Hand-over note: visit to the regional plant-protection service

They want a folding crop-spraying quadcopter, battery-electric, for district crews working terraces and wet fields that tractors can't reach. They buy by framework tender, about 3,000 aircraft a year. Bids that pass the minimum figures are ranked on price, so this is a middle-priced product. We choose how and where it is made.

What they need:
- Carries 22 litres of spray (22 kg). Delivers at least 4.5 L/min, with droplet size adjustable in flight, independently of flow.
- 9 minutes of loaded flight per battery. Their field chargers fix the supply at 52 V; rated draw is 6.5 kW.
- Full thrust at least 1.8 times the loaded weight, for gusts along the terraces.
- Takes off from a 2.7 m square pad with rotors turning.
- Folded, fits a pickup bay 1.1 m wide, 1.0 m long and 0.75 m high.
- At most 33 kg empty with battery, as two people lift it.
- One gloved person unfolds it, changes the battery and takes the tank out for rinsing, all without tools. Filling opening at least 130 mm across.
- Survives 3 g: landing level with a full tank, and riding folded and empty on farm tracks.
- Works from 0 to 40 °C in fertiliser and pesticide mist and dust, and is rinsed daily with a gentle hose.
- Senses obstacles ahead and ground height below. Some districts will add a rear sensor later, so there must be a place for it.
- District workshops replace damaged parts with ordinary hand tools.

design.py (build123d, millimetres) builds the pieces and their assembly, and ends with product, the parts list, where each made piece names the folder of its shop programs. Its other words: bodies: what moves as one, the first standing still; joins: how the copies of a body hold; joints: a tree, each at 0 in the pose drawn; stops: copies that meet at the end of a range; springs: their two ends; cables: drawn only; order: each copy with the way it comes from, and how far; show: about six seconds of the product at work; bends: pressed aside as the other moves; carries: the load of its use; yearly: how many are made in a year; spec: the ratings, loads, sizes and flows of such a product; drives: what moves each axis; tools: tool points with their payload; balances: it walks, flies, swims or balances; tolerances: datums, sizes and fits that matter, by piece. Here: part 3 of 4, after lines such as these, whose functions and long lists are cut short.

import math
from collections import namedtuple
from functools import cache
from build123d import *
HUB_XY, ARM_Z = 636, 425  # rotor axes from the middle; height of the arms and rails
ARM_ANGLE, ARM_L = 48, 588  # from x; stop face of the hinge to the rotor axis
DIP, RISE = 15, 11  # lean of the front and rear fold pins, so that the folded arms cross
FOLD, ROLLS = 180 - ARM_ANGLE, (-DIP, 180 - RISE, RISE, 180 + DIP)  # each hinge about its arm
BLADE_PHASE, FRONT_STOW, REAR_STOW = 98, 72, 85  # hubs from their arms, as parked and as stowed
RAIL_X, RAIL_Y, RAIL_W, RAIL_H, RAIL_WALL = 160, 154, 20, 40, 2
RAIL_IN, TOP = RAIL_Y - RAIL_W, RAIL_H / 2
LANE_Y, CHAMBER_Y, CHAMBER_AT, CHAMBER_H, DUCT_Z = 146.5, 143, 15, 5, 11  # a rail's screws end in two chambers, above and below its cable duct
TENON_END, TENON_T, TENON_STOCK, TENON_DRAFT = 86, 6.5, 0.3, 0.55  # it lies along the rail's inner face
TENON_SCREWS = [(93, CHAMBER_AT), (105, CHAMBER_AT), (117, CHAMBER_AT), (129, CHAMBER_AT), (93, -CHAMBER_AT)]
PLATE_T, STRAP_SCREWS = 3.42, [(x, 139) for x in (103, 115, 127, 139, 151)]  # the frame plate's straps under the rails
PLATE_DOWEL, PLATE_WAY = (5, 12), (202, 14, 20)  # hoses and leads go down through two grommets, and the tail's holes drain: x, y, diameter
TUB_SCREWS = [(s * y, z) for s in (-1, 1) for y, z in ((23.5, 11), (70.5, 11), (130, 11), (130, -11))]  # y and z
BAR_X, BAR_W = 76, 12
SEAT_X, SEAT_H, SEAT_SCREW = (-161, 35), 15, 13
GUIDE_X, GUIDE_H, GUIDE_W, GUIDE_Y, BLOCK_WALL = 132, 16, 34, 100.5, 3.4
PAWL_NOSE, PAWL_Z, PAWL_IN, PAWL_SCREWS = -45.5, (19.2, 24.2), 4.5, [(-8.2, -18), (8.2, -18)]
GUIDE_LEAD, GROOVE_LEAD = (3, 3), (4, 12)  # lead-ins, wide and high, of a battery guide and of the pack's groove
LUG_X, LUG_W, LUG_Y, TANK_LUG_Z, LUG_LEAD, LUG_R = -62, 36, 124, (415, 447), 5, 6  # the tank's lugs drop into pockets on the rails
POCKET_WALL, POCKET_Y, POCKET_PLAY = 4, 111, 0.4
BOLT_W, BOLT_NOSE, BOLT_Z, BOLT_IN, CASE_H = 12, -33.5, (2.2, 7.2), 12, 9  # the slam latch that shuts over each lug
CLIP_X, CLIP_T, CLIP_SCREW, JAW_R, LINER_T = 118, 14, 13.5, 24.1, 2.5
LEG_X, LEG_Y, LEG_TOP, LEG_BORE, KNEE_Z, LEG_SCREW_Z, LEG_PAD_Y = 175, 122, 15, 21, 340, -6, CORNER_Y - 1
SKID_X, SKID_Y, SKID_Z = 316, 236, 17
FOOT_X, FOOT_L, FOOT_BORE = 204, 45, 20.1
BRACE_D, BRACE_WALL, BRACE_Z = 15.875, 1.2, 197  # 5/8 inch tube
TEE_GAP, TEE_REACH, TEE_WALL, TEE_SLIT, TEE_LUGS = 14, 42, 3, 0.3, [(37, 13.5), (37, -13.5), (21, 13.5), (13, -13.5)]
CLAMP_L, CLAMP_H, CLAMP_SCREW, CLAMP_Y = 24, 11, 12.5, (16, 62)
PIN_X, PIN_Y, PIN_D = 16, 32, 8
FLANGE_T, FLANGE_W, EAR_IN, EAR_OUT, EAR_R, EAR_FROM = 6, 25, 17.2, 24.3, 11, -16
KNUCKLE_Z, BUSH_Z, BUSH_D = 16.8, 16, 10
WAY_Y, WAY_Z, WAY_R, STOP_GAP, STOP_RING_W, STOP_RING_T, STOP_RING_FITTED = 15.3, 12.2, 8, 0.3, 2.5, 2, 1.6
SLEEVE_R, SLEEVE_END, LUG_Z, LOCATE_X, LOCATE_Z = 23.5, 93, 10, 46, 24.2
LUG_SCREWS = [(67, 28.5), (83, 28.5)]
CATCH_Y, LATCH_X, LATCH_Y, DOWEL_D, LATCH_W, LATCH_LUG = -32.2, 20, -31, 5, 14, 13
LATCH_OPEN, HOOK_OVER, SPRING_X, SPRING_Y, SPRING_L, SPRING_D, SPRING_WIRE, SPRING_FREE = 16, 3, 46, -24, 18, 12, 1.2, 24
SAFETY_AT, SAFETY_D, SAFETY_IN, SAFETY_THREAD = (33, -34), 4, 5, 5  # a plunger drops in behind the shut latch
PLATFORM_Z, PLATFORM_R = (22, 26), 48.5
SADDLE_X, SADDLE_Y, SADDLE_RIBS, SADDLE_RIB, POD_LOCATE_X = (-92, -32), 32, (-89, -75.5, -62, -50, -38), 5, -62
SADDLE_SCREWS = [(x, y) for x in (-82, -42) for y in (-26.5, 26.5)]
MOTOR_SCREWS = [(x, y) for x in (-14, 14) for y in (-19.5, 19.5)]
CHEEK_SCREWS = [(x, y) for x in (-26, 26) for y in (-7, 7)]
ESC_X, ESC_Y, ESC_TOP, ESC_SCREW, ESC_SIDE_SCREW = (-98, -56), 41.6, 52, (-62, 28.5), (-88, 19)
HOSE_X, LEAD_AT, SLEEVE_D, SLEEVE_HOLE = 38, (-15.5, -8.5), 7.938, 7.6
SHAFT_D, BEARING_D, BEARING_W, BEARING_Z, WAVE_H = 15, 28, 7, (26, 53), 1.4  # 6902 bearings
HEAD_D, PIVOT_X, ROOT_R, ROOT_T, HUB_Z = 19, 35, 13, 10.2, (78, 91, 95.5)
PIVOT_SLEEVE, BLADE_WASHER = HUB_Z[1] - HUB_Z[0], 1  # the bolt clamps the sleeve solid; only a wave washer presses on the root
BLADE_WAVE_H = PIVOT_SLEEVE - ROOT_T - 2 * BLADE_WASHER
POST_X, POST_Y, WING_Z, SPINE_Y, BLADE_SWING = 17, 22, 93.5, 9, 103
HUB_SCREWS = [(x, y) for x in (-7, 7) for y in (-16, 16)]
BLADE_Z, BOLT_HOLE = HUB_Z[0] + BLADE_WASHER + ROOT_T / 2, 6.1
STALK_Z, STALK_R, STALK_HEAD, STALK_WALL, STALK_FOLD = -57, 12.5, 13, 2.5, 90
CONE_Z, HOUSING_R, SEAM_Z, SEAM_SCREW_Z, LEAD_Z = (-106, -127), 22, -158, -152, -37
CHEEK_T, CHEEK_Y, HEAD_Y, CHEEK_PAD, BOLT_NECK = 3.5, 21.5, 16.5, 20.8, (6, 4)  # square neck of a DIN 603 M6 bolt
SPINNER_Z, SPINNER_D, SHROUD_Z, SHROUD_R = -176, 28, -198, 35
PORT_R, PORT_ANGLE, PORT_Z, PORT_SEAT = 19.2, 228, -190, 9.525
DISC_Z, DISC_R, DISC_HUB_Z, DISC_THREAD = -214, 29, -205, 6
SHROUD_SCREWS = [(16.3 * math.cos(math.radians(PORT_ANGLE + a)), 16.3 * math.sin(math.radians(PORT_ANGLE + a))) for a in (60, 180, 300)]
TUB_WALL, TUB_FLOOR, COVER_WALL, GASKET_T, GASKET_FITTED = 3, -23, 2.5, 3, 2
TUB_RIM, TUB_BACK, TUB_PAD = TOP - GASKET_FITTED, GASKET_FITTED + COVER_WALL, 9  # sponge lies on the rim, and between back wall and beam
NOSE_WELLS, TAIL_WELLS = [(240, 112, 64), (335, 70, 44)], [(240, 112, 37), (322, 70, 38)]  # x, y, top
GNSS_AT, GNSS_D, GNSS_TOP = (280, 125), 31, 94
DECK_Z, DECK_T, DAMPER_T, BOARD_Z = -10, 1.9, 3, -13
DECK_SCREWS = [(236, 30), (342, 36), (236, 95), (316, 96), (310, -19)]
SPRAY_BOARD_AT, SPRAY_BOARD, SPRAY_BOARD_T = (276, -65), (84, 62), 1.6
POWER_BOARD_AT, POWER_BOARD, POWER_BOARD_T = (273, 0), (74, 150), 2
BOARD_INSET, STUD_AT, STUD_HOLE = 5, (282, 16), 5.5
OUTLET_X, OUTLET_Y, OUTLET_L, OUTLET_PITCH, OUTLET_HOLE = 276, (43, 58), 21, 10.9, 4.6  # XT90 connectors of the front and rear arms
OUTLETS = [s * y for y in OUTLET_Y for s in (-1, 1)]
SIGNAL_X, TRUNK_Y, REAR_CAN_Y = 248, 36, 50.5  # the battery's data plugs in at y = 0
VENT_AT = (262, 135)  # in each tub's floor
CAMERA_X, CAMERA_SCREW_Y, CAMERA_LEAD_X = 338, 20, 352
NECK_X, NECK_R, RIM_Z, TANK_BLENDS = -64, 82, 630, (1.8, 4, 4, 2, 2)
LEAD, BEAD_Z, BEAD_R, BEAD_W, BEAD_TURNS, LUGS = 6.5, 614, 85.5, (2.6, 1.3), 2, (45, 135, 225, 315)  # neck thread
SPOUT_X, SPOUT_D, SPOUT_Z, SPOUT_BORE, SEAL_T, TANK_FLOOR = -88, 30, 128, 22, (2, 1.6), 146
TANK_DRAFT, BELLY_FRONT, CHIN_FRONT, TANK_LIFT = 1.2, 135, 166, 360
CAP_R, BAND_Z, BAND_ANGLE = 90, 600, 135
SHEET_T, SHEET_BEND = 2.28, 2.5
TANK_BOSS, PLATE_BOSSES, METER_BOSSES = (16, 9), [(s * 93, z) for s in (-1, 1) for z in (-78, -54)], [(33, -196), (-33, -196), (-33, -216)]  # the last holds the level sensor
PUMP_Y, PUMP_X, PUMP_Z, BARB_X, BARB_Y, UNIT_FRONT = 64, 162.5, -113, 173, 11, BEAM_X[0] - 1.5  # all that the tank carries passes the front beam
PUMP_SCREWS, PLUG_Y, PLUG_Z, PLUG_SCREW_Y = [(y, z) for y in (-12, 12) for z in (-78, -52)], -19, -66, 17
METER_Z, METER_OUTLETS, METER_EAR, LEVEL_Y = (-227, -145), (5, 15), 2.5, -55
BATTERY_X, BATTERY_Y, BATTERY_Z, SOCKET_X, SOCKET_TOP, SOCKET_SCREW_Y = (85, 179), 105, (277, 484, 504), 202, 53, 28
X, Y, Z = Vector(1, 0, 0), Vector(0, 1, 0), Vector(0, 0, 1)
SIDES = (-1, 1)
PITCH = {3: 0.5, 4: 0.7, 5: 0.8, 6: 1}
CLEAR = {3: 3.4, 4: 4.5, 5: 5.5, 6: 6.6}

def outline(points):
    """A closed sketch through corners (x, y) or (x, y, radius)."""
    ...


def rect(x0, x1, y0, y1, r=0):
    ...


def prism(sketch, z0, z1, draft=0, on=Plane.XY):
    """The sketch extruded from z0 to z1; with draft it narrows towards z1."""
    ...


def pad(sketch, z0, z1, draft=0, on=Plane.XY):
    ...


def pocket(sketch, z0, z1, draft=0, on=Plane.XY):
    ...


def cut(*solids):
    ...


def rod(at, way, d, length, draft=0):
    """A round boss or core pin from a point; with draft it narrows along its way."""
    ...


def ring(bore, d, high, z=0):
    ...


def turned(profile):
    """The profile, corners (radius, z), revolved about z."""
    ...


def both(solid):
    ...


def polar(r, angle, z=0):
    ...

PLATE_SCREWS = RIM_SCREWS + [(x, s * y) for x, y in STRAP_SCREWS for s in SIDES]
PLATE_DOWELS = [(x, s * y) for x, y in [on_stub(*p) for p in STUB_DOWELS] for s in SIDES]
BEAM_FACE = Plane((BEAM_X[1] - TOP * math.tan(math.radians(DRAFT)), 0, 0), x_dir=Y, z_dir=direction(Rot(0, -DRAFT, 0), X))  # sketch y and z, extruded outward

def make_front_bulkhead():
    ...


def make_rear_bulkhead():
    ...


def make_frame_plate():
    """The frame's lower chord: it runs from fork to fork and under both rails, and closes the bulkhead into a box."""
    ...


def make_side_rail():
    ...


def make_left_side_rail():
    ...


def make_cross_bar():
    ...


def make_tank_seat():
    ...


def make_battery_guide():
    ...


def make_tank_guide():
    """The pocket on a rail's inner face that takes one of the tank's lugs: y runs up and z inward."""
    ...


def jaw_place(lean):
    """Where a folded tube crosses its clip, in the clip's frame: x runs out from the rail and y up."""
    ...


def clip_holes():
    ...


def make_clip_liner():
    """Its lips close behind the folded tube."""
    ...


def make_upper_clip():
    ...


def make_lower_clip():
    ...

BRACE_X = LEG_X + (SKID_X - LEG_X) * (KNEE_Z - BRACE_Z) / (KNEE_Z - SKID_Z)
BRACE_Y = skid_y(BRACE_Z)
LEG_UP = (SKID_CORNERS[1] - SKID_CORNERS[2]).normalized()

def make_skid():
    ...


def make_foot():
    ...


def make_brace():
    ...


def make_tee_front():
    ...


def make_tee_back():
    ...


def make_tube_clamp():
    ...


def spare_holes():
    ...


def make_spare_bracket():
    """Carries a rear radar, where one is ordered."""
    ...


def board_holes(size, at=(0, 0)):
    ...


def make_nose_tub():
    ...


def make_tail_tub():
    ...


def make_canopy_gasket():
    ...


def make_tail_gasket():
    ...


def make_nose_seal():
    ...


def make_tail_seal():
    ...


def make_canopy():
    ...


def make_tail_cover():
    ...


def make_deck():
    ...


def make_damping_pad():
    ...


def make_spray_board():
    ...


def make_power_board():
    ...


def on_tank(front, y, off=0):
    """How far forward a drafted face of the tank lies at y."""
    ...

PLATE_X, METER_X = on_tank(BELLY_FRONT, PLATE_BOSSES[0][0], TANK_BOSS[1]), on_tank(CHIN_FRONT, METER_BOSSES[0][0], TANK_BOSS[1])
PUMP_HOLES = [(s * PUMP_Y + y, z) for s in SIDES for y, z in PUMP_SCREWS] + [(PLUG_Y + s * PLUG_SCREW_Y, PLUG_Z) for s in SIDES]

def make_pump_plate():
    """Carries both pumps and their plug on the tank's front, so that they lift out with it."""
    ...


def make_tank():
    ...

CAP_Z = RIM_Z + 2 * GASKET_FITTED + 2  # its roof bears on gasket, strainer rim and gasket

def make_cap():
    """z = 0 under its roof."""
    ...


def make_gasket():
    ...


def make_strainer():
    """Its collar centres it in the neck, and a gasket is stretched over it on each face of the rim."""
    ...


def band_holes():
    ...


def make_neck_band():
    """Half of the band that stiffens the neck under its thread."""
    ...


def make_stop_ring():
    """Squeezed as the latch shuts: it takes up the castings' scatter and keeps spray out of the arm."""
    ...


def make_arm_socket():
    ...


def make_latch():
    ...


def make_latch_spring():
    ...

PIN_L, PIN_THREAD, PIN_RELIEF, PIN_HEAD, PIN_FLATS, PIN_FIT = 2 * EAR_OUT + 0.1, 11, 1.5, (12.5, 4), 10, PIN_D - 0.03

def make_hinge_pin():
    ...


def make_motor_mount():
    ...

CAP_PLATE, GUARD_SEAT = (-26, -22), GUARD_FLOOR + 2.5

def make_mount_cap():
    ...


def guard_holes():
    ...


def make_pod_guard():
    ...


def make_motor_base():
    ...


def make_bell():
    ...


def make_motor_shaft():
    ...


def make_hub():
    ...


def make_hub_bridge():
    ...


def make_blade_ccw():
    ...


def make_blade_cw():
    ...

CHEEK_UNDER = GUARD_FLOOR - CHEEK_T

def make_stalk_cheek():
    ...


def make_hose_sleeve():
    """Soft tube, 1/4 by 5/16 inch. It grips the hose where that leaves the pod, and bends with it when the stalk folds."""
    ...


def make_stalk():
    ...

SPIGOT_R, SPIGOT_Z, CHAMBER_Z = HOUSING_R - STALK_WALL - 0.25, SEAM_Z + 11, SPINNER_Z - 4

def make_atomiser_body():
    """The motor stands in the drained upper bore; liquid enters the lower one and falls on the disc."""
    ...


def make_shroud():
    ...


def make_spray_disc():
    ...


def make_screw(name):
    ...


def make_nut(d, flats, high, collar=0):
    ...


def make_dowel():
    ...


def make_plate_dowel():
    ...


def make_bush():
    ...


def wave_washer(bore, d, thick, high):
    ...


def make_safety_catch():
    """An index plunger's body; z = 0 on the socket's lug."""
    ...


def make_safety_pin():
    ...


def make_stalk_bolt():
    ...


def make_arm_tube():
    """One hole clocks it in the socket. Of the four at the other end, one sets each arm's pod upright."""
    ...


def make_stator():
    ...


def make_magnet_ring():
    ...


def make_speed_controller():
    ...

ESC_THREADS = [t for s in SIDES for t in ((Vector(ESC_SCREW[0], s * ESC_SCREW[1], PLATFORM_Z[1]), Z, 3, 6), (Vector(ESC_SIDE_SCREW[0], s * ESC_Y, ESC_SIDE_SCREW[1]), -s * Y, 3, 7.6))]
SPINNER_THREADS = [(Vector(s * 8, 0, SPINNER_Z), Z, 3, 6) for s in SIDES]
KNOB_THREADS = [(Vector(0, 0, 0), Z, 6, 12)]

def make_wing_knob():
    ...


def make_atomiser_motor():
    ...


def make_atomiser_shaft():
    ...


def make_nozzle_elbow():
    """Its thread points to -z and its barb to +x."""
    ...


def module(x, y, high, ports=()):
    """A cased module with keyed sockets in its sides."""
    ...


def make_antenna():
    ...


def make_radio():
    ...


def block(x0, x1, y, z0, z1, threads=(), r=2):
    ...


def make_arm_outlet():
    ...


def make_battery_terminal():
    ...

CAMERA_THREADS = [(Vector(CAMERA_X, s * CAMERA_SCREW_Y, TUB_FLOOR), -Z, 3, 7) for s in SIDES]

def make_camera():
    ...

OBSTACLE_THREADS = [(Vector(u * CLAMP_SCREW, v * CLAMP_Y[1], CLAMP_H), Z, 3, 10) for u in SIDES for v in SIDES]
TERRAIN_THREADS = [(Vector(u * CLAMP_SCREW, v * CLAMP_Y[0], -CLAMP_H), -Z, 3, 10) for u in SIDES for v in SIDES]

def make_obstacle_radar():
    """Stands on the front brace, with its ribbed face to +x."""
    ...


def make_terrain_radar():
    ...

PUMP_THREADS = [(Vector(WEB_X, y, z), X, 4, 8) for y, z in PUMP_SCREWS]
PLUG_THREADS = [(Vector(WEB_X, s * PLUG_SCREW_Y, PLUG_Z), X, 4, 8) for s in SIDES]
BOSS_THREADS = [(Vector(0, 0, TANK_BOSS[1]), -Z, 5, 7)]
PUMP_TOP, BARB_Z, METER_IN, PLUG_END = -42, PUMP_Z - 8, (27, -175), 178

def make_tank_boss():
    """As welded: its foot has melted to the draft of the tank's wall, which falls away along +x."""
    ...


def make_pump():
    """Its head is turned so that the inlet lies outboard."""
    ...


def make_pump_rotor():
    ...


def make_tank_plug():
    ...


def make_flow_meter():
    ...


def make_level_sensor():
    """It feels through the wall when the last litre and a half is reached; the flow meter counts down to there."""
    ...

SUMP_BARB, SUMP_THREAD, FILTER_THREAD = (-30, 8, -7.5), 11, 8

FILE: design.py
def make_sump_spigot():
    """z = 0 at its end. Its flange is spin-welded round the hole in the tank's floor."""
    r, bore, top = SPOUT_D / 2, SPOUT_BORE / 2, TANK_FLOOR - SPOUT_Z
    with BuildPart() as spigot:
        add(turned([(bore, 0), (r - 0.5, 0), (r, 0.5), (r, top - 3), (r + 4, top - 3), (r + 4, top), (bore, top)]))
    return spigot.part


def make_sump_outlet():
    """Undone by hand from below, it drains the tank and brings the filter out with it."""
    (x, y, z), seat, r = SUMP_BARB, -SEAL_T[1], SPOUT_D / 2
    with BuildPart() as sump:
        add(turned([(0, -13), (16, -13, 3), (16, -3), (r + 2.5, -3), (r + 2.5, SUMP_THREAD), (r, SUMP_THREAD), (r, seat), (8, seat), (8, FILTER_THREAD), (5.5, FILTER_THREAD),
                    (5.5, -4.5), (12, -4.5), (12, -10.5), (0, -10.5)]))
        add([Rot(0, 0, a) * prism(rect(r + 2, r + 4, -1.5, 1.5, 0.5), -2, SUMP_THREAD - 1) for a in range(0, 360, 45)])
        add(both(rod((-10, y, z), -X, 8, -x - 10)))
        cut(*both(rod((0, y, z), -X, 5.5, -x)))
    return sump.part


def make_sump_filter():
    with BuildPart() as sieve:
        add(turned([(8, -SEAL_T[1]), (9.8, -SEAL_T[1]), (9.8, 44, 2), (0, 44), (0, 42), (8, 42)]))
        cut(*[Rot(0, 0, a) * prism(rect(-12, 12, -2.5, 2.5), 18, 39) for a in (0, 60, 120)])
    return sieve.part


def grommet(bore, hole, low, high):
    """For a hole in a plate that lies between two heights."""
    r, lip = hole / 2, hole / 2 + 1.2
    with BuildPart() as rubber:
        add(turned([(bore / 2, low - 1.5), (lip, low - 1.5, 1), (lip, low), (r, low), (r, high), (lip, high), (lip, high + 1.5, 1), (bore / 2, high + 1.5)]))
    return rubber.part


def make_vent():
    with BuildPart() as vent:
        add(turned([(1, -6), (2.6, -6), (3.6, -3.6), (3.6, -3), (3, -3), (3, 0), (5, 0), (5, 2, 1), (1, 2)]))
    return vent.part


GUIDE_TOP = ARM_Z + TOP + GUIDE_H


def make_battery():
    (x0, x1), (low, lid, top), w, (wide, high) = BATTERY_X, BATTERY_Z, BATTERY_Y, GROOVE_LEAD
    with BuildPart() as pack:
        pad(rect(x0, x1, -w, w, 12), low, lid)
        pad(rect(x0 - 1.5, x1 + 1.5, -w - 3, w + 3, 12), lid, lid + 8)
        pad(rect(x0 - 1.5, x1 + 1.5, -w - 3, w + 3, 12), lid + 8, top, 28)
        pocket(rect(x0 + 14, x1 - 12, -62, 62, 8), top, top - 26)
        pad(rect(140, 156, -70, 70), top - 9, top)  # handle
        for s in SIDES:
            pad(rect(GUIDE_X + s * 30 - 9, GUIDE_X + s * 30 + 9, -w + 4, w - 4, 4), low, low - 4, 20)
            pocket(rect(GUIDE_X - GUIDE_W / 2 - 0.3, GUIDE_X + GUIDE_W / 2 + 0.3, s * (GUIDE_Y - 0.3), s * (w + 5)), low - 5, GUIDE_TOP)
            pocket(rect(GUIDE_X - GUIDE_W / 2 - wide, GUIDE_X + GUIDE_W / 2 + wide, s * (GUIDE_Y - wide), s * (w + 15)), low - 4, low - 4 + high, math.degrees(math.atan(wide / high)))
            pocket(rect(x0 + 17, x1 - 17, s * (w - 1), s * (w + 1)), low + 4, lid)
            pocket(rect(x0 + 12, x1 - 12, s * (w - 4.5), s * (w + 5), 2), top - 2.5, lid + 11)
            pocket(rect(GUIDE_X - 5, GUIDE_X + 5, s * (GUIDE_Y - 0.3), s * w), ARM_Z + TOP + PAWL_Z[0] - 0.2, ARM_Z + TOP + PAWL_Z[1] + 1)
        pad(rect(x1 - 5, SOCKET_X + 16, -38, 38, 5), ARM_Z + SOCKET_TOP + 0.5, top - 4)  # plug
        pad(rect(x1 - 10, x1 + 10, -26, 26, 3), top - 5, top + 1, 10)  # button and charge gauge
        add(both(prism(rect(SOCKET_X - 10, SOCKET_X + 10, 9, 11), ARM_Z + SOCKET_TOP + 1, ARM_Z + SOCKET_TOP - 18)))
    return pack.part


def make_battery_latch():
    """Drawn on its guide, with the battery toward -y."""
    with BuildPart() as case:
        pad(rect(-11.5, 11.5, PAWL_NOSE + 6, -9, 2), GUIDE_H, GUIDE_H + 2.5)
        pad(rect(-5, 5, PAWL_NOSE + 6, -9, 1), GUIDE_H, GUIDE_H + 10)
        pocket(rect(-3.6, 3.6, -50, 0), PAWL_Z[0] - 0.1, PAWL_Z[1] + 0.1)
        cut(*[rod((x, y, GUIDE_H), Z, 3.2, 3) for x, y in PAWL_SCREWS])
    return case.part


def make_battery_pawl():
    low, high = PAWL_Z
    with BuildPart() as pawl:
        pad(outline([(PAWL_NOSE, low), (-5, low), (-5, high + 6, 1), (-8.9, high + 6, 1), (-8.9, high), (PAWL_NOSE + 4, high), (PAWL_NOSE, low + 0.6)]), -3.5, 3.5, on=Plane.YZ)
    return pawl.part


def make_tank_latch():
    """Drawn on its rail, with the tank toward -y."""
    with BuildPart() as case:
        pad(rect(-GUIDE_W / 2, GUIDE_W / 2, BOLT_NOSE + BOLT_IN, RAIL_Y - LANE_Y, 2), 0, CASE_H)
        pocket(rect(-BOLT_W / 2 - 0.1, BOLT_W / 2 + 0.1, BOLT_NOSE, 20), BOLT_Z[0] - 0.1, BOLT_Z[1] + 0.1)
        for s in SIDES:
            cut(rod((s * SEAT_SCREW, 0, 3), Z, 9, CASE_H), rod((s * SEAT_SCREW, 0, 0), Z, CLEAR[4], 4))
    return case.part


def make_tank_pawl():
    (low, high), back = BOLT_Z, RAIL_Y - LANE_Y + 0.1
    with BuildPart() as pawl:
        pad(outline([(BOLT_NOSE, low), (back + 3, low), (back + 3, high + 6, 1), (back, high + 6, 1), (back, high), (BOLT_NOSE + 7, high), (BOLT_NOSE, low + 0.6)]), -BOLT_W / 2, BOLT_W / 2, on=Plane.YZ)
    return pawl.part


def make_battery_socket():
    with BuildPart() as socket:
        add([block(SOCKET_X - 16, SOCKET_X + 16, 35, TOP, TOP + 5), block(SOCKET_X - 16, SOCKET_X + 16, 22, TOP + 5, SOCKET_TOP)])
        cut(*both(prism(rect(SOCKET_X - 10.2, SOCKET_X + 10.2, 8.9, 11.1), SOCKET_TOP, SOCKET_TOP - 20)), *both(rod((SOCKET_X, SOCKET_SCREW_Y, TOP), Z, CLEAR[4], 5)))
    return socket.part


# ==== Where each copy stands
ARMS = ("front left", "rear left", "rear right", "front right")
HANDS = (1, -1, 1, -1)  # +1 turns anticlockwise seen from above; those arms also fold that way
HEADINGS = (180 + ARM_ANGLE, -ARM_ANGLE, ARM_ANGLE, 180 - ARM_ANGLE)
PODS = [Pos(math.copysign(HUB_XY, polar(1, h).X), math.copysign(HUB_XY, polar(1, h).Y), ARM_Z) * Rot(0, 0, h) for h in HEADINGS]
HINGES = [pod * Pos(-ARM_L, 0) * Rot(roll, 0, 0) for pod, roll in zip(PODS, ROLLS)]
PINS = [hinge * Pos(PIN_X, PIN_Y) * Rot(90 - 90 * hand, 0, 0) for hinge, hand in zip(HINGES, HANDS)]
SAFETIES = [hinge * Pos(*SAFETY_AT) * Rot(90 + 90 * hand, 0, 0) * Pos(0, 0, LATCH_LUG) for hinge, hand in zip(HINGES, HANDS)]  # in whichever lug lies below
ROTORS = [pod * Rot(0, 0, -hand * BLADE_PHASE) for pod, hand in zip(PODS, HANDS)]
PIVOTS = [Rot(0, 0, a) * Pos(PIVOT_X, 0) for a in (0, 180)]
STALKS = [pod * Pos(0, 0, STALK_Z) for pod in PODS]
TAIL = Pos(0, 0, ARM_Z)
NOSE = TAIL * Rot(0, 0, 180)
POCKETS = [Plane((LUG_X, v * RAIL_IN, ARM_Z), x_dir=v * X, z_dir=-v * Y).location for v in SIDES]
BRACES = [Rot(0, 0, a) * Pos(BRACE_X, 0, BRACE_Z) for a in (180, 0)]
TEES = [Plane((u * BRACE_X, v * BRACE_Y, BRACE_Z), x_dir=-v * Y, z_dir=(-v * Y).cross(Vector(u * LEG_UP.X, 0, LEG_UP.Z))).location for u in SIDES for v in SIDES]

CLIPS = {u: [Plane((u * CLIP_X, v * RAIL_Y, ARM_Z), x_dir=v * Y, z_dir=v * X).location for v in SIDES] for u in SIDES}
ELBOW = Plane(polar(PORT_R, PORT_ANGLE, PORT_Z), x_dir=Z, z_dir=polar(1, PORT_ANGLE)).location
SPOUT, DECK_TOP = Pos(SPOUT_X, 0, SPOUT_Z), DECK_Z + DECK_T


def each(places, inner):
    return [place * one for place in places for one in inner]


def driven(at, way):
    """A screw whose head bears at a point and whose shank points along way."""
    return Plane(at, z_dir=-Vector(way)).location


def on_rails(x):
    return [Pos(x, v * LANE_Y, ARM_Z + TOP) * Rot(0, 0, 90 - 90 * v) for v in SIDES]


def clamps(brace, y):
    return [brace * Pos(0, v * y) * Rot(a, 0, 0) for v in SIDES for a in (90, -90)]


BLOCK_SCREWS = each([place for x in (*SEAT_X, GUIDE_X, LUG_X) for place in on_rails(x)], [Pos(s * SEAT_SCREW, 0, 3) for s in SIDES])
BOSSES = [NOSE * Plane((on_tank(front, y), y, z), x_dir=math.copysign(1, y) * Y, z_dir=X).location for front, at in ((BELLY_FRONT, PLATE_BOSSES), (CHIN_FRONT, METER_BOSSES)) for y, z in at]
SQUEEZE, ON_TUB = Pos(0, 0, (GASKET_FITTED - GASKET_T) / 2), BEAM_FACE.location * Pos(0, 0, GASKET_FITTED - GASKET_T)
AT = {
    "Front bulkhead": [NOSE], "Rear bulkhead": [TAIL], "Side rail": [TAIL], "Left side rail": [TAIL], "Cross bar": [TAIL * Pos(BAR_X, 0) * Rot(90, 0, 0)],
    "Tenon screw": [TAIL * driven((u * x, v * (RAIL_IN - TENON_T + (z + CHAMBER_AT) * math.tan(math.radians(TENON_DRAFT))), z), v * Y) for u in SIDES for v in SIDES for x, z in TENON_SCREWS],
    "Bar screw": [TAIL * driven((BAR_X, v * RAIL_Y, s * CHAMBER_AT), -v * Y) for v in SIDES for s in SIDES],
    "Frame plate": each([NOSE, TAIL], [Pos(0, 0, -TOP - PLATE_T)]), "Plate dowel": each([NOSE, TAIL], [Pos(x, y, -TOP - PLATE_T) for x, y in PLATE_DOWELS]),
    "Hose grommet": [NOSE * Pos(PLATE_WAY[0], s * PLATE_WAY[1], -TOP - PLATE_T) for s in SIDES],
    "Plate screw": each([NOSE, TAIL], [driven((x, y, -TOP - PLATE_T), Z) for x, y in PLATE_SCREWS]),
    "Skid": [Pos(), Rot(0, 0, 180)],
    "Leg screw": each([NOSE, TAIL], [driven((LEG_X, v * (LEG_PAD_Y + 0.2), LEG_SCREW_Z), v * Y) for v in SIDES]),
    "Foot": [Pos(u * FOOT_X, v * SKID_Y, SKID_Z) * Rot(0, 90, 0) for v in (1, -1) for u in SIDES],
    "Brace": each(BRACES, [Rot(90, 0, 0)]), "Tee front": TEES, "Tee back": TEES,
    "Tee screw": each(TEES, [Pos(x, y, 5) for x, y in TEE_LUGS]),
    "Tube clamp": clamps(BRACES[0], CLAMP_Y[1]) + clamps(BRACES[0], CLAMP_Y[0]) + clamps(BRACES[1], CLAMP_Y[0]),
    "Clamp screw": [BRACES[b] * driven((u * CLAMP_SCREW, v * y, -w * CLAMP_H), w * Z) for b, y, w in ((0, CLAMP_Y[1], 1), (0, CLAMP_Y[0], -1), (1, CLAMP_Y[0], -1)) for u in SIDES for v in SIDES],
    "Obstacle radar": BRACES[:1], "Terrain radar": BRACES[:1], "Spare bracket": [BRACES[1] * Pos(0, 0, -CLAMP_H)],
    "Bracket nut": [BRACES[1] * driven((x, y, -CLAMP_H - SHEET_T), Z) for x, y in spare_holes()],
    "Upper clip": CLIPS[-1], "Lower clip": CLIPS[1], "Clip liner": each(CLIPS[-1], [jaw_place(RISE)]) + each(CLIPS[1], [jaw_place(-DIP)]),
    "Clip screw": each(CLIPS[-1] + CLIPS[1], [driven(h.at - X * 0.1, h.way) for h in clip_holes()]),
    "Tank seat": on_rails(SEAT_X[0]) + on_rails(SEAT_X[1]), "Battery guide": on_rails(GUIDE_X), "Tank latch": on_rails(LUG_X), "Tank pawl": on_rails(LUG_X),
    "Tank guide": POCKETS, "Guide screw": each(POCKETS, [Pos(0, s * CHAMBER_AT, POCKET_WALL) for s in SIDES]),
    "Seat screw": [p for p in BLOCK_SCREWS if p.position.X > -RAIL_X], "Corner screw": [p for p in BLOCK_SCREWS if p.position.X < -RAIL_X],
    "Nose tub": [NOSE], "Tail tub": [TAIL], "Canopy": [NOSE], "Tail cover": [TAIL],
    "Tub screw": each([NOSE, TAIL], [BEAM_FACE.location * Pos(y, z, TUB_BACK) for y, z in TUB_SCREWS]),
    "Nose seal": [NOSE * ON_TUB], "Tail seal": [TAIL * ON_TUB],
    "Canopy gasket": [NOSE * Pos(0, 0, TUB_RIM)], "Tail gasket": [TAIL * Pos(0, 0, TUB_RIM)],
    "Cover screw": [end * driven((x, v * y, top - 3), Z) for end, wells in ((NOSE, NOSE_WELLS), (TAIL, TAIL_WELLS)) for x, y, top in wells for v in SIDES],
    "Deck": [NOSE * Pos(0, 0, DECK_Z)], "Deck screw": [NOSE * Pos(x, y, DECK_TOP) for x, y in DECK_SCREWS],
    "Damping pad": [NOSE * Pos(270, 0, DECK_TOP)], "Flight controller": [NOSE * Pos(270, 0, DECK_TOP + DAMPER_T)],
    "Power module": [NOSE * Pos(331, 0, DECK_TOP)], "CAN hub": [NOSE * Pos(251, 65, DECK_TOP)], "Radio": [NOSE * Pos(302, 65, DECK_TOP)],
    "Satellite antenna": [NOSE * Pos(GNSS_AT[0], v * GNSS_AT[1], GNSS_TOP - COVER_WALL - 45) for v in SIDES],
    "Spray board": [NOSE * Pos(*SPRAY_BOARD_AT, BOARD_Z)], "Power board": [TAIL * Pos(*POWER_BOARD_AT, BOARD_Z)],
    "Board screw": [end * Pos(x, y, BOARD_Z + t) for end, size, at, t in ((NOSE, SPRAY_BOARD, SPRAY_BOARD_AT, SPRAY_BOARD_T), (TAIL, POWER_BOARD, POWER_BOARD_AT, POWER_BOARD_T)) for x, y in board_holes(size, at)],
    "Arm outlet": [TAIL * Pos(OUTLET_X, y, BOARD_Z + POWER_BOARD_T) for y in OUTLETS],
    "Signal outlet": [TAIL * Pos(SIGNAL_X, y, BOARD_Z + POWER_BOARD_T) for y in (-REAR_CAN_Y, -TRUNK_Y, 0, TRUNK_Y, REAR_CAN_Y)],
    "Battery terminal": [TAIL * Pos(STUD_AT[0], v * STUD_AT[1], BOARD_Z + POWER_BOARD_T) for v in SIDES],
    "Camera": [NOSE], "Camera screw": [NOSE * Pos(CAMERA_X, v * CAMERA_SCREW_Y, -TOP) for v in SIDES],
    "Battery socket": [TAIL], "Socket screw": [TAIL * Pos(SOCKET_X, v * SOCKET_SCREW_Y, TOP + 5) for v in SIDES],
    "Battery": [Pos()], "Battery latch": on_rails(GUIDE_X), "Battery pawl": on_rails(GUIDE_X),
    "Pawl screw": each(on_rails(GUIDE_X), [Pos(x, y, GUIDE_H + 2.5) for x, y in PAWL_SCREWS]),
    "Tank": [Pos()], "Tank boss": BOSSES, "Sump spigot": [SPOUT], "Sump outlet": [SPOUT], "Sump seal": [SPOUT * Pos(0, 0, -sum(SEAL_T) / 2)], "Sump filter": [SPOUT],
    "Gasket": [Pos(NECK_X, 0, z) * SQUEEZE for z in (RIM_Z, CAP_Z - GASKET_FITTED)],
    "Strainer": [Pos(NECK_X, 0, RIM_Z + GASKET_FITTED)], "Cap": [Pos(NECK_X, 0, CAP_Z)],
    "Vent": [Pos(NECK_X, 0, CAP_Z + 12), *each([NOSE, TAIL], [driven((*VENT_AT, TUB_FLOOR), Z)])],
    "Neck band": [Pos(NECK_X, 0, BAND_Z) * Rot(0, 0, BAND_ANGLE + a) for a in (0, 180)],
    "Band screw": [Pos(NECK_X, 0, BAND_Z) * Rot(0, 0, BAND_ANGLE + a) * driven(band_holes()[0].at, -Y) for a in (0, 180)],
    "Pump plate": [NOSE * Plane.YZ.offset(PLATE_X).location], "Boss screw": each(BOSSES[:4], [Pos(0, 0, TANK_BOSS[1] + SHEET_T)]),
    "Pump": [NOSE * Pos(0, v * PUMP_Y) for v in SIDES], "Pump rotor": [NOSE * Pos(PUMP_X, v * PUMP_Y, PUMP_TOP) for v in SIDES],
    "Tank plug": [NOSE * Pos(0, PLUG_Y)], "Pump screw": [NOSE * driven((PLATE_X, y, z), X) for y, z in PUMP_HOLES],
    "Flow meter": [NOSE], "Level sensor": [NOSE], "Meter screw": each(BOSSES[4:], [Pos(0, 0, TANK_BOSS[1] + METER_EAR)]),
    "Safety catch": SAFETIES, "Safety pin": SAFETIES,
    "Catch pin": each(HINGES, [Pos(0, CATCH_Y, -LATCH_LUG)]),
    "Hinge pin": each(PINS, [Pos(0, 0, EAR_OUT)]), "Pin washer": each(PINS, [Pos(0, 0, EAR_OUT - PIN_L) * Rot(180, 0, 0)]),
    "Pin nut": each(PINS, [Pos(0, 0, EAR_OUT - PIN_L - 1.6) * Rot(180, 0, 0)]),
    "Arm socket": HINGES, "Stop ring": each(HINGES, [Plane.YZ.offset((STOP_RING_FITTED - STOP_RING_T) / 2).location]), "Arm tube": HINGES, "Latch": HINGES, "Latch pin": each(HINGES, [Pos(LATCH_X, LATCH_Y, -LATCH_LUG)]),
    "Bush": each(HINGES, [driven((PIN_X, PIN_Y, s * BUSH_Z), -s * Z) for s in SIDES]),
    "Latch spring": each(HINGES, [driven((SPRING_X, SPRING_Y, 0), Y)]),
    "Sleeve screw": each(HINGES, [Pos(x, y, LUG_Z) for x, y in LUG_SCREWS]), "Locating screw": each(HINGES, [Pos(LOCATE_X, 0, LOCATE_Z)]),
    "Grommet": each(PODS, [Pos(*LEAD_AT)]), "Motor mount": PODS, "Mount cap": PODS, "Pod guard": PODS, "Speed controller": PODS, "Motor base": PODS, "Stator": PODS,
    "Saddle screw": each(PODS, [driven((x, y, CAP_PLATE[0]), Z) for x, y in SADDLE_SCREWS]),
    "Pod screw": each(PODS, [driven((POD_LOCATE_X, 0, CAP_PLATE[0]), Z)]),
    "Motor screw": each(PODS, [driven((x, y, PLATFORM_Z[0]), Z) for x, y in MOTOR_SCREWS]),
    "Controller screw": each(PODS, [driven((ESC_SCREW[0], s * ESC_SCREW[1], PLATFORM_Z[0]), Z) for s in SIDES]),
    "Guard screw": each(PODS, [driven(h.at, h.way) for h in guard_holes()]),
    "Bearing outer ring": each(PODS, [Pos(0, 0, z) for z in BEARING_Z]), "Bearing inner ring": each(ROTORS, [Pos(0, 0, z) for z in BEARING_Z]),
    "Wave washer": each(PODS, [Pos(0, 0, BEARING_Z[1] - WAVE_H)]), "Bearing spacer": each(ROTORS, [Pos(0, 0, BEARING_Z[0] + BEARING_W)]),
    "Bell": ROTORS, "Magnet ring": ROTORS, "Motor shaft": ROTORS, "Hub": ROTORS, "Hub bridge": ROTORS,
    "Shaft washer": each(ROTORS, [Pos(0, 0, BEARING_Z[0] - 1.6)]), "Shaft screw": each(ROTORS, [driven((0, 0, BEARING_Z[0] - 1.6), Z)]),
    "Hub screw": each(ROTORS, [Pos(x, y, WING_Z) for x, y in HUB_SCREWS]),
    "Blade bolt": each(each(ROTORS, PIVOTS), [Pos(0, 0, HUB_Z[2])]), "Blade sleeve": each(each(ROTORS, PIVOTS), [Pos(0, 0, HUB_Z[0])]),
    "Blade washer": each(each(ROTORS, PIVOTS), [Pos(0, 0, HUB_Z[0]), Pos(0, 0, BLADE_Z + ROOT_T / 2)]), "Blade spring": each(each(ROTORS, PIVOTS), [Pos(0, 0, HUB_Z[1] - BLADE_WAVE_H)]),
    "Blade CCW": each(each(ROTORS[::2], PIVOTS), [Pos(0, 0, BLADE_Z)]), "Blade CW": each(each(ROTORS[1::2], PIVOTS), [Pos(0, 0, BLADE_Z)]),
    "Stalk cheek": each(PODS, [Pos(), Rot(0, 0, 180)]), "Hose sleeve": each(PODS, [Pos(HOSE_X, 0)]),
    "Cheek screw": each(PODS, [driven((x, y, CHEEK_UNDER + 0.02), Z) for x, y in CHEEK_SCREWS]),
    "Stalk bolt": each(STALKS, [Plane((0, -CHEEK_PAD, 0), x_dir=X, z_dir=-Y).location]),
    "Wing knob": each(STALKS, [Plane((0, CHEEK_PAD, 0), x_dir=X, z_dir=Y).location]),
    "Stalk": STALKS, "Atomiser body": STALKS, "Atomiser motor": STALKS, "Atomiser shaft": STALKS, "Shroud": STALKS, "Spray disc": STALKS,
    "Seam screw": each(STALKS, [driven((0, s * HOUSING_R, SEAM_SCREW_Z), -s * Y) for s in SIDES]),
    "Spinner screw": each(STALKS, [driven((s * 8, 0, CHAMBER_Z), Z) for s in SIDES]),
    "Shroud screw": each(STALKS, [driven((x, y, SHROUD_Z - 2.5), Z) for x, y in SHROUD_SCREWS]),
    "Disc nut": each(STALKS, [driven((0, 0, DISC_Z), Z)]), "Nozzle elbow": each(STALKS, [ELBOW]),
}
NUTS = {"Pin nut": "ISO7040 M6", "Disc nut": "ISO10511 M4", "Bracket nut": "ISO10511 M3"}
SCREWS = {  # A2-70; each that goes into a metal thread has a threadlocking patch
    "Tenon screw": "ISO7380 M5x16", "Bar screw": "ISO7380 M5x30", "Plate screw": "ISO7380 M5x12", "Leg screw": "ISO7380 M4x30", "Tee screw": "TAPPING 2.9x13", "Clamp screw": "ISO4762 M3x30",
    "Clip screw": "TAPPING 4.2x9.5", "Seat screw": "TAPPING 4.2x9.5", "Corner screw": "ISO7380 M4x8", "Guide screw": "ISO7380 M5x12", "Tub screw": "ISO7380 M4x14",
    "Cover screw": "TAPPING 2.9x9.5", "Deck screw": "TAPPING 2.9x9.5", "Board screw": "TAPPING 2.9x9.5", "Pawl screw": "TAPPING 2.9x9.5", "Camera screw": "ISO7380 M3x8",
    "Socket screw": "ISO4762 M4x10", "Band screw": "TAPPING 2.9x9.5", "Pump screw": "ISO7380 M4x8", "Boss screw": "ISO7380 M5x8", "Meter screw": "ISO7380 M5x8",
    "Sleeve screw": "ISO4762 M4x20", "Locating screw": "ISO7380 M4x6", "Pod screw": "ISO7380 M4x8", "Saddle screw": "ISO7380 M5x40", "Motor screw": "ISO4762 M4x10",
    "Controller screw": "ISO7380 M3x8", "Guard screw": "ISO7380 M3x8", "Shaft screw": "ISO7380 M6x10", "Hub screw": "ISO4762 M4x30", "Blade bolt": "ISO4762 M6x25",
    "Cheek screw": "ISO7380 M4x14", "Seam screw": "ISO7380 M3x6", "Spinner screw": "ISO4762 M3x8", "Shroud screw": "ISO7380 M3x8",
}


def placed(name, piece=None):
    piece = piece or make_screw(SCREWS[name])
    return [place * piece for place in AT[name]]


if __name__ == "__main__":
    assembly = Compound(children=[
        *placed("Front bulkhead", make_front_bulkhead()),  # Front bulkhead
        *placed("Rear bulkhead", make_rear_bulkhead()),  # Rear bulkhead
        *placed("Side rail", make_side_rail()),  # Side rail
        *placed("Left side rail", make_left_side_rail()),  # Left side rail
        *placed("Cross bar", make_cross_bar()),  # Cross bar
        *placed("Tenon screw"),  # Tenon screw
        *placed("Bar screw"),  # Bar screw
        *placed("Frame plate", make_frame_plate()),  # Frame plate
        *placed("Plate dowel", make_plate_dowel()),  # Plate dowel
        *placed("Plate screw"),  # Plate screw
        *placed("Hose grommet", grommet(17, PLATE_WAY[2], 0, PLATE_T)),  # Hose grommet
        *placed("Skid", make_skid()),  # Skid
        *placed("Leg screw"),  # Leg screw
        *placed("Foot", make_foot()),  # Foot
        *placed("Brace", make_brace()),  # Brace
        *placed("Tee front", make_tee_front()),  # Tee front
        *placed("Tee back", make_tee_back()),  # Tee back
        *placed("Tee screw"),  # Tee screw
        *placed("Tube clamp", make_tube_clamp()),  # Tube clamp
        *placed("Clamp screw"),  # Clamp screw
        *placed("Obstacle radar", make_obstacle_radar()),  # Obstacle radar
        *placed("Terrain radar", make_terrain_radar()),  # Terrain radar
        *placed("Spare bracket", make_spare_bracket()),  # Spare bracket
        *placed("Bracket nut", make_nut(3, 5.5, 2.4, 1.6)),  # Bracket nut
        *placed("Upper clip", make_upper_clip()),  # Upper clip
        *placed("Lower clip", make_lower_clip()),  # Lower clip
        *placed("Clip liner", make_clip_liner()),  # Clip liner
        *placed("Clip screw"),  # Clip screw
        *placed("Tank seat", make_tank_seat()),  # Tank seat
        *placed("Battery guide", make_battery_guide()),  # Battery guide
        *placed("Tank guide", make_tank_guide()),  # Tank guide
        *placed("Guide screw"),  # Guide screw
        *placed("Tank latch", make_tank_latch()),  # Tank latch
        *placed("Tank pawl", make_tank_pawl()),  # Tank pawl
        *placed("Corner screw"),  # Corner screw
        *placed("Seat screw"),  # Seat screw
        *placed("Nose tub", make_nose_tub()),  # Nose tub
        *placed("Tail tub", make_tail_tub()),  # Tail tub
        *placed("Canopy", make_canopy()),  # Canopy
        *placed("Tail cover", make_tail_cover()),  # Tail cover
        *placed("Nose seal", make_nose_seal()),  # Nose seal
        *placed("Tail seal", make_tail_seal()),  # Tail seal
        *placed("Canopy gasket", make_canopy_gasket()),  # Canopy gasket
        *placed("Tail gasket", make_tail_gasket()),  # Tail gasket
        *placed("Tub screw"),  # Tub screw
        *placed("Cover screw"),  # Cover screw
        *placed("Deck", make_deck()),  # Deck
        *placed("Deck screw"),  # Deck screw
        *placed("Damping pad", make_damping_pad()),  # Damping pad
        *placed("Flight controller", module(70, 46, 18, [(s, y) for s in SIDES for y in (-12, 0, 12)])),  # Flight controller
        *placed("Power module", module(28, 50, 16, [(-1, 0), (-1, 12)])),  # Power module
        *placed("CAN hub", module(38, 52, 14, [(-1, -12), (1, 0)])),  # CAN hub
        *placed("Radio", make_radio()),  # Radio
        *placed("Satellite antenna", make_antenna()),  # Satellite antenna
        *placed("Spray board", make_spray_board()),  # Spray board
        *placed("Power board", make_power_board()),  # Power board
        *placed("Board screw"),  # Board screw
        *placed("Arm outlet", make_arm_outlet()),  # Arm outlet
        *placed("Signal outlet", block(-6, 6, 3.5, 0, 9, r=1)),  # Signal outlet
        *placed("Battery terminal", make_battery_terminal()),  # Battery terminal
        *placed("Camera", make_camera()),  # Camera
        *placed("Camera screw"),  # Camera screw
        *placed("Battery socket", make_battery_socket()),  # Battery socket
        *placed("Socket screw"),  # Socket screw
        *placed("Battery", make_battery()),  # Battery
        *placed("Battery latch", make_battery_latch()),  # Battery latch
        *placed("Battery pawl", make_battery_pawl()),  # Battery pawl
        *placed("Pawl screw"),  # Pawl screw
        *placed("Tank", make_tank()),  # Tank
        *placed("Tank boss", make_tank_boss()),  # Tank boss
        *placed("Sump spigot", make_sump_spigot()),  # Sump spigot
        *placed("Sump outlet", make_sump_outlet()),  # Sump outlet
        *placed("Sump seal", ring(SPOUT_BORE, SPOUT_D - 1, SEAL_T[0])),  # Sump seal
        *placed("Sump filter", make_sump_filter()),  # Sump filter
        *placed("Gasket", make_gasket()),  # Gasket
        *placed("Strainer", make_strainer()),  # Strainer
        *placed("Cap", make_cap()),  # Cap
        *placed("Vent", make_vent()),  # Vent
        *placed("Neck band", make_neck_band()),  # Neck band
        *placed("Band screw"),  # Band screw
        *placed("Pump plate", make_pump_plate()),  # Pump plate
        *placed("Boss screw"),  # Boss screw
        *placed("Tank plug", make_tank_plug()),  # Tank plug
        *placed("Pump", make_pump()),  # Pump
        *placed("Pump rotor", make_pump_rotor()),  # Pump rotor
        *placed("Pump screw"),  # Pump screw
        *placed("Flow meter", make_flow_meter()),  # Flow meter
        *placed("Level sensor", make_level_sensor()),  # Level sensor
        *placed("Meter screw"),  # Meter screw
        *placed("Catch pin", make_dowel()),  # Catch pin
        *placed("Hinge pin", make_hinge_pin()),  # Hinge pin
        *placed("Pin washer", ring(6.4, 12, 1.6)),  # Pin washer
        *placed("Pin nut", make_nut(6, 10, 5.2, 1.8)),  # Pin nut
        *placed("Arm socket", make_arm_socket()),  # Arm socket
        *placed("Stop ring", make_stop_ring()),  # Stop ring
        *placed("Arm tube", make_arm_tube()),  # Arm tube
        *placed("Latch", make_latch()),  # Latch
        *placed("Latch pin", make_dowel()),  # Latch pin
        *placed("Bush", make_bush()),  # Bush
        *placed("Latch spring", make_latch_spring()),  # Latch spring
        *placed("Safety catch", make_safety_catch()),  # Safety catch
        *placed("Safety pin", make_safety_pin()),  # Safety pin
        *placed("Sleeve screw"),  # Sleeve screw
        *placed("Locating screw"),  # Locating screw
        *placed("Motor mount", make_motor_mount()),  # Motor mount
        *placed("Mount cap", make_mount_cap()),  # Mount cap
        *placed("Grommet", grommet(3.2, 6, *CAP_PLATE)),  # Grommet
        *placed("Pod guard", make_pod_guard()),  # Pod guard
        *placed("Speed controller", make_speed_controller()),  # Speed controller
        *placed("Motor base", make_motor_base()),  # Motor base
        *placed("Stator", make_stator()),  # Stator
        *placed("Saddle screw"),  # Saddle screw
        *placed("Pod screw"),  # Pod screw
        *placed("Motor screw"),  # Motor screw
        *placed("Controller screw"),  # Controller screw
        *placed("Guard screw"),  # Guard screw
        *placed("Bearing outer ring", ring(19.6, BEARING_D, BEARING_W)),  # Bearing outer ring
        *placed("Bearing inner ring", ring(SHAFT_D, 19.2, BEARING_W)),  # Bearing inner ring
        *placed("Wave washer", wave_washer(23, 27.6, 0.3, WAVE_H)),  # Wave washer
        *placed("Bearing spacer", ring(SHAFT_D + 0.2, 18, BEARING_Z[1] - BEARING_Z[0] - BEARING_W)),  # Bearing spacer
        *placed("Bell", make_bell()),  # Bell
        *placed("Magnet ring", make_magnet_ring()),  # Magnet ring
        *placed("Motor shaft", make_motor_shaft()),  # Motor shaft
        *placed("Hub", make_hub()),  # Hub
        *placed("Hub bridge", make_hub_bridge()),  # Hub bridge
        *placed("Shaft washer", ring(6.4, 18, 1.6)),  # Shaft washer
        *placed("Shaft screw"),  # Shaft screw
        *placed("Hub screw"),  # Hub screw
        *placed("Blade bolt"),  # Blade bolt
        *placed("Blade sleeve", ring(6.2, 10, PIVOT_SLEEVE)),  # Blade sleeve
        *placed("Blade washer", ring(10.2, 22, BLADE_WASHER)),  # Blade washer
        *placed("Blade spring", wave_washer(10.4, 16, 0.25, BLADE_WAVE_H)),  # Blade spring
        *placed("Blade CCW", make_blade_ccw()),  # Blade CCW
        *placed("Blade CW", make_blade_cw()),  # Blade CW
        *placed("Stalk cheek", make_stalk_cheek()),  # Stalk cheek
        *placed("Hose sleeve", make_hose_sleeve()),  # Hose sleeve
        *placed("Cheek screw"),  # Cheek screw
        *placed("Stalk bolt", make_stalk_bolt()),  # Stalk bolt
        *placed("Wing knob", make_wing_knob()),  # Wing knob
        *placed("Stalk", make_stalk()),  # Stalk
        *placed("Atomiser body", make_atomiser_body()),  # Atomiser body
        *placed("Atomiser motor", make_atomiser_motor()),  # Atomiser motor
        *placed("Atomiser shaft", make_atomiser_shaft()),  # Atomiser shaft
        *placed("Shroud", make_shroud()),  # Shroud
        *placed("Spray disc", make_spray_disc()),  # Spray disc
        *placed("Seam screw"),  # Seam screw
        *placed("Spinner screw"),  # Spinner screw
        *placed("Shroud screw"),  # Shroud screw
        *placed("Disc nut", make_nut(4, 7, 3.2, 1.8)),  # Disc nut
        *placed("Nozzle elbow", make_nozzle_elbow()),  # Nozzle elbow
    ])


# ==== The product
def copies(name, *numbers):
    return [f"{name}-{n}" for n in numbers or range(1, len(AT[name]) + 1)]


def share(name, k):
    """The numbers of the copies that belong to arm k."""
    if name.startswith("Blade C"):
        return [k // 2 * 2 + 1, k // 2 * 2 + 2]
    n = len(AT[name]) // 4
    return list(range(k * n + 1, k * n + n + 1))


def of(k, *names):
    return [copy for name in names for copy in copies(name, *share(name, k))]


def xyz(v):
    return [round(c, 4) for c in v]


def made(name, material, finish, **more):
    return {name: {"folder": name.lower().replace(" ", "_"), "material": material, "finish": finish, **more}}


def bought(name, what, material, finish, grams, threads=(), **more):
    female = [{"male": False, "d": d, "pitch": PITCH[d], "from": xyz(at), "to": xyz(at + way * depth)} for at, way, d, depth in threads]
    return {name: {"bought": what, "material": material, "finish": finish, "grams": grams, **({"threads": female} if female else {}), **more}}


def thread(male, d, pitch, z0, z1):
    return {"male": male, "d": d, "pitch": pitch, "from": [0, 0, z0], "to": [0, 0, z1]}


BLACK, PAINT, ANODISED, PALE = "#2b2b2b plastic", "#2b2b2b paint", "#2b2b2b anodised aluminium", "#d8d8d6 plastic"
NYLON, CAST, STAINLESS = "PA6-GF30", "aluminium A380", "stainless steel 304"
MOTOR = "brushless outrunner motor 9620, 70 rpm/V, 36 slots and 42 magnets, frameless set, 52 V, 2000 W rated and 4700 W peak"
SPINNER = "sealed brushless atomiser motor 2808 with driver, two stainless bearings and lip seal, 52 V 80 W"
PUMP = "brushless outrunner motor with driver and diaphragm pump head, 2.5 L/min at 3 bar, 52 V 45 W"
PACK = "plug-in lithium battery 14S 22 Ah, 52 V, 25 C, with fuse, protection and thermistor"
PAWL = "sprung slam latch with hold-open catch, 7 x 5 bolt"
TANK_PAWL = "sprung slam latch with hold-open catch, 12 x 5 bolt"
PLUNGER = "index plunger M6, pin 4, travel 5, with rest position, stainless"
DOWEL = "knurled pin 5 x 26, hardened stainless steel, knurl 5.1 x 5 at one end"
PIECES = {
    **made("Front bulkhead", CAST, PAINT), **made("Rear bulkhead", CAST, PAINT),
    **made("Side rail", "aluminium 6063-T6", ANODISED), **made("Left side rail", "aluminium 6063-T6", ANODISED),
    **made("Cross bar", "aluminium 6063-T6", ANODISED), **made("Tube clamp", "aluminium 6063-T6", ANODISED),
    **made("Skid", "aluminium 6061-T6", PAINT), **made("Brace", "aluminium 6061-T6", ANODISED), **made("Foot", "rubber EPDM", "#555555 rubber"),
    **made("Tee front", NYLON, BLACK), **made("Tee back", NYLON, BLACK), **made("Upper clip", NYLON, BLACK), **made("Lower clip", NYLON, BLACK),
    **made("Clip liner", "rubber EPDM", "#2b2b2b rubber"),
    **made("Tank seat", NYLON, BLACK), **made("Battery guide", NYLON, BLACK), **made("Tank guide", NYLON, BLACK),
    **made("Nose tub", NYLON, BLACK), **made("Tail tub", NYLON, BLACK), **made("Canopy", "ASA", PALE), **made("Tail cover", "ASA", PALE),
    **made("Frame plate", "aluminium 6061-T6", ANODISED), **made("Deck", "aluminium 5052-H32", ANODISED), **made("Pump plate", "aluminium 5052-H32", ANODISED), **made("Spare bracket", "aluminium 5052-H32", ANODISED),
    **made("Damping pad", "foam", "black foam"), **made("Spray board", "FR4", "green"), **made("Power board", "FR4", "black"),
    **made("Tank", "HDPE", "white plastic"), **made("Cap", "PP", BLACK),
    **{k: v for name in ("Gasket", "Canopy gasket", "Tail gasket", "Nose seal", "Tail seal") for k, v in made(name, "foam", "black foam").items()},  # closed-cell EPDM sponge
    **made("Strainer", "PP", "white plastic"), **made("Neck band", "PP", "white plastic"),
    **made("Arm socket", CAST, PAINT), **made("Latch", CAST, PAINT), **made("Latch spring", "stainless steel 304", "stainless steel"),
    **made("Stop ring", "rubber EPDM", "black rubber"), **made("Hinge pin", "stainless steel 420", "stainless steel"), **made("Motor mount", CAST, PAINT), **made("Mount cap", CAST, PAINT), **made("Pod guard", NYLON, BLACK),
    **made("Motor base", "aluminium 6061-T6", ANODISED), **made("Bell", "aluminium 6061-T6", ANODISED), **made("Motor shaft", "stainless steel 420", "stainless steel"),
    **made("Hub", "aluminium 7075-T6", ANODISED), **made("Hub bridge", "aluminium 7075-T6", "#8a8a8a anodised aluminium"),
    **made("Blade CCW", NYLON, "#3d3d3d plastic"), **made("Blade CW", NYLON, "#3d3d3d plastic"),
    **made("Stalk cheek", NYLON, BLACK), **made("Stalk", NYLON, BLACK), **made("Hose sleeve", "rubber EPDM", "#2b2b2b rubber"),
    **made("Atomiser body", "aluminium 6061-T6", ANODISED), **made("Shroud", "acetal (POM)", BLACK), **made("Spray disc", "acetal (POM)", BLACK),
    **{name: {"bought": size, "material": STAINLESS, "finish": "blackened steel"} for name, size in (SCREWS | NUTS).items()},
    **bought("Catch pin", DOWEL, "stainless steel 420", "stainless steel", 4), **bought("Latch pin", DOWEL, "stainless steel 420", "stainless steel", 4),
    "Pin washer": {"bought": "ISO7089 M6", "material": STAINLESS}, "Bearing outer ring": {"bought": "BEARING 6902"}, "Bearing inner ring": {"bought": "BEARING 6902"},  # sealed on both sides, clearance C3
    "Plate dowel": {"bought": "ISO2338 5x12", "material": STAINLESS},
    **bought("Bush", "flanged composite bush 8 x 10 x 9.5, flange 15", "mild steel strip with sintered bronze and PTFE lining", "tin-plated steel", 2.75),
    **bought("Wave washer", "wave spring washer for a 28 mm bearing seat, 27.6 x 23 x 0.3, 40 N at 1.4", "spring steel", "bright steel", 0.43, flexible=True),
    **bought("Shaft washer", "large or penny washer ISO7093 M6, 18 x 1.6, stainless", STAINLESS, "stainless steel", 2.8),
    **bought("Bearing spacer", "spacer sleeve 15.2 x 18 x 20, stainless", STAINLESS, "stainless steel", 11.6),
    "Stalk bolt": {"bought": "carriage bolt M6 x 50, DIN 603, stainless", "material": STAINLESS, "finish": "blackened steel", "grams": 13, "threads": [thread(True, 6, 1, -32, -50)]},

    "Safety catch": {"bought": PLUNGER, "material": STAINLESS, "finish": "blackened steel", "grams": 2, "threads": [thread(True, 6, 1, 0, -SAFETY_THREAD)]},
    **bought("Safety pin", PLUNGER, STAINLESS, "blackened steel", 7),
    **bought("Blade spring", "wave spring washer 16 x 10.4 x 0.25, stainless, free height 1.1, 60 N at 0.8", "stainless spring steel", "stainless steel", 0.23, flexible=True),
    **bought("Blade sleeve", "spacer sleeve 6.2 x 10 x 13, stainless", "stainless steel 304", "stainless steel", 5),
    **bought("Blade washer", "friction washer 10.2 x 22 x 1, nylon", "PA6", BLACK, 0.35),
    **bought("Wing knob", "wing knob M6, nylon with brass nut", "PA6", BLACK, 7, KNOB_THREADS),
    **bought("Arm tube", "carbon fibre tube 40 x 36, cut to 523 and drilled", "carbon fibre", "#252525 plastic", 195),
    **bought("Stator", MOTOR, "electrical steel and copper", "copper", 620), **bought("Magnet ring", MOTOR, "steel and NdFeB", PAINT, 200),
    **bought("Speed controller", "potted sensorless speed controller, 14S, 80 A, 150 A peak, CAN, with auxiliary outlet and sealed plugs", "aluminium", ANODISED, 190, ESC_THREADS),
    **bought("Atomiser motor", SPINNER, "stainless steel 304", "stainless steel", 70, SPINNER_THREADS),
    "Atomiser shaft": {"bought": SPINNER, "material": "stainless steel 304", "finish": "stainless steel", "grams": 9, "threads": [thread(True, 4, 0.7, DISC_Z + 0.5, DISC_Z - DISC_THREAD)]},
    "Nozzle elbow": {"bought": "hose elbow M5 with anti-drip valve and sealing ring, for a hose of 4 mm bore", "material": "acetal", "finish": BLACK, "grams": 4, "threads": [thread(True, 5, 0.8, 0, -5)]},
    **bought("Pump", PUMP, "PP", BLACK, 290, PUMP_THREADS), **bought("Pump rotor", PUMP, "steel", PAINT, 55),
    **bought("Flow meter", "two-channel flow meter with four self-closing push-in outlets, 12 V", "PP", BLACK, 110),
    **bought("Level sensor", "capacitive level switch for plastic tanks, potted, 12 V", "PP", BLACK, 8),
    **bought("Tank plug", "sealed bayonet connector, 14 poles, 5 A, mated pair with junction box", "PA6", BLACK, 40, PLUG_THREADS),
    **bought("Tank boss", "spin-weld boss 16 x 9 with blind stainless insert M5", "HDPE", "white plastic", 3, BOSS_THREADS),
    "Sump spigot": {"bought": "spin-weld tank spigot M30 x 2", "material": "HDPE", "finish": "white plastic", "grams": 7, "threads": [thread(True, SPOUT_D, 2, 0, SUMP_THREAD + 3)]},
    "Sump outlet": {"bought": "tank outlet with swivel nut M30 x 2 and two barbs for a hose of 7 mm bore", "material": "PP", "finish": "light grey plastic", "grams": 12,
                    "threads": [thread(False, SPOUT_D, 2, SUMP_THREAD, -SEAL_T[1]), thread(True, 16, 1.5, -SEAL_T[1], FILTER_THREAD)]},
    "Sump filter": {"bought": "suction filter M16 x 1.5, 50 mesh", "material": "PP", "finish": "light grey plastic", "grams": 4, "threads": [thread(False, 16, 1.5, -SEAL_T[1], FILTER_THREAD + 3)]},
    **bought("Sump seal", "flat seal 22 x 29 x 2, EPDM", "rubber EPDM", "black rubber", 0.7),
    **bought("Grommet", "cable grommet for a 6 mm hole in 4 mm plate", "rubber EPDM", "black rubber", 0.3),
    **bought("Hose grommet", "cable grommet, bore 17, for a 20 mm hole in 3.5 mm plate", "rubber EPDM", "black rubber", 0.9),
    **bought("Vent", "umbrella vent valve for a 6 mm hole", "silicone", "dark grey rubber", 0.5),
    **bought("Battery", PACK, "PC-ABS", "#b4b4b4 plastic", 7940), **bought("Battery latch", PAWL, "zinc", PAINT, 16), **bought("Battery pawl", PAWL, "zinc", PAINT, 9),
    **bought("Tank latch", TANK_PAWL, "zinc", PAINT, 36), **bought("Tank pawl", TANK_PAWL, "zinc", PAINT, 17),
    **bought("Battery socket", "blade socket for the battery, 200 A, 400 A peak, with sprung, precharge and data contacts", NYLON, "#5a5f6e plastic", 120),
    **bought("Arm outlet", "keyed power connector XT90, mated pair, 45 A, 90 A peak", "PA6", "yellow plastic", 15),
    **bought("Battery terminal", "solder-in screw terminal for 6 AWG, 200 A", "brass", "tin", 18),
    **bought("Signal outlet", "keyed latching connector, 4 poles, mated pair, 7 A", "PA6", BLACK, 3),
    **bought("Flight controller", "agricultural flight controller with IMUs, barometer, dual-antenna RTK receiver and two CAN ports, 5 V 5 W", "aluminium", "dark grey paint", 90),
    **bought("Power module", "power module 14S to 12 V 5 A and 5 V 3 A, with CAN feed-through", "aluminium", ANODISED, 45),
    **bought("CAN hub", "CAN hub, 12 ports, 12 V", "ABS", BLACK, 35), **bought("Radio", "data and video radio with fan and antennas, 12 V 8 W", "aluminium", ANODISED, 75),
    **bought("Satellite antenna", "helical RTK antenna, 5 V", "PC", BLACK, 20),
    **bought("Camera", "pilot's camera with two lamps and sealing pad, 12 V 8 W", "aluminium", ANODISED, 80, CAMERA_THREADS),
    **bought("Obstacle radar", "obstacle radar, CAN, 12 V 5 W", "PC", "#d0d0d0 plastic", 320, OBSTACLE_THREADS),
    **bought("Terrain radar", "terrain radar, CAN, 12 V 3 W", "PC", BLACK, 170, TERRAIN_THREADS),
}

ON_TANK = ("Tank", "Tank boss", "Sump spigot", "Sump outlet", "Sump seal", "Sump filter", "Gasket", "Strainer", "Neck band", "Band screw",
           "Pump plate", "Boss screw", "Pump", "Pump screw", "Tank plug", "Flow meter", "Level sensor", "Meter screw")
BODIES = {"frame": ["Front bulkhead-1"], "tank": [c for name in ON_TANK for c in copies(name)], "cap": ["Cap-1", "Vent-1"], "battery": ["Battery-1"]}
JOINTS = [{"name": "tank", "type": "slide", "on": "frame", "moves": "tank", "at": [LUG_X, 0, ARM_Z], "axis": [0, 0, 1], "range": [0, TANK_LIFT], "comes_out": True,
           "after": {"tank pawl 1": BOLT_IN, "tank pawl 2": BOLT_IN}, "holds_by": "hand"},  # its plug and four push-in hoses are pulled first
          {"name": "cap", "type": "screw", "on": "tank", "moves": "cap", "at": [NECK_X, 0, CAP_Z], "axis": [0, 0, 1], "pitch": LEAD, "range": [0, 1080], "comes_out": True},
          {"name": "battery", "type": "slide", "on": "frame", "moves": "battery", "at": [GUIDE_X, 0, GUIDE_TOP], "axis": [0, 0, 1], "range": [0, 240], "comes_out": True,
           "after": {"pawl 1": PAWL_IN, "pawl 2": PAWL_IN}, "holds_by": "hand"}]
STOPS = [{"joint": "battery", "at": 0, "between": ["Battery-1", "Battery guide-1"]}, {"joint": "tank", "at": 0, "between": ["Tank-1", "Tank seat-3"]}]
DRIVES, SPRINGS, BENDS, BULKHEADS = [], [], [], ("Front bulkhead-1", "Rear bulkhead-1")
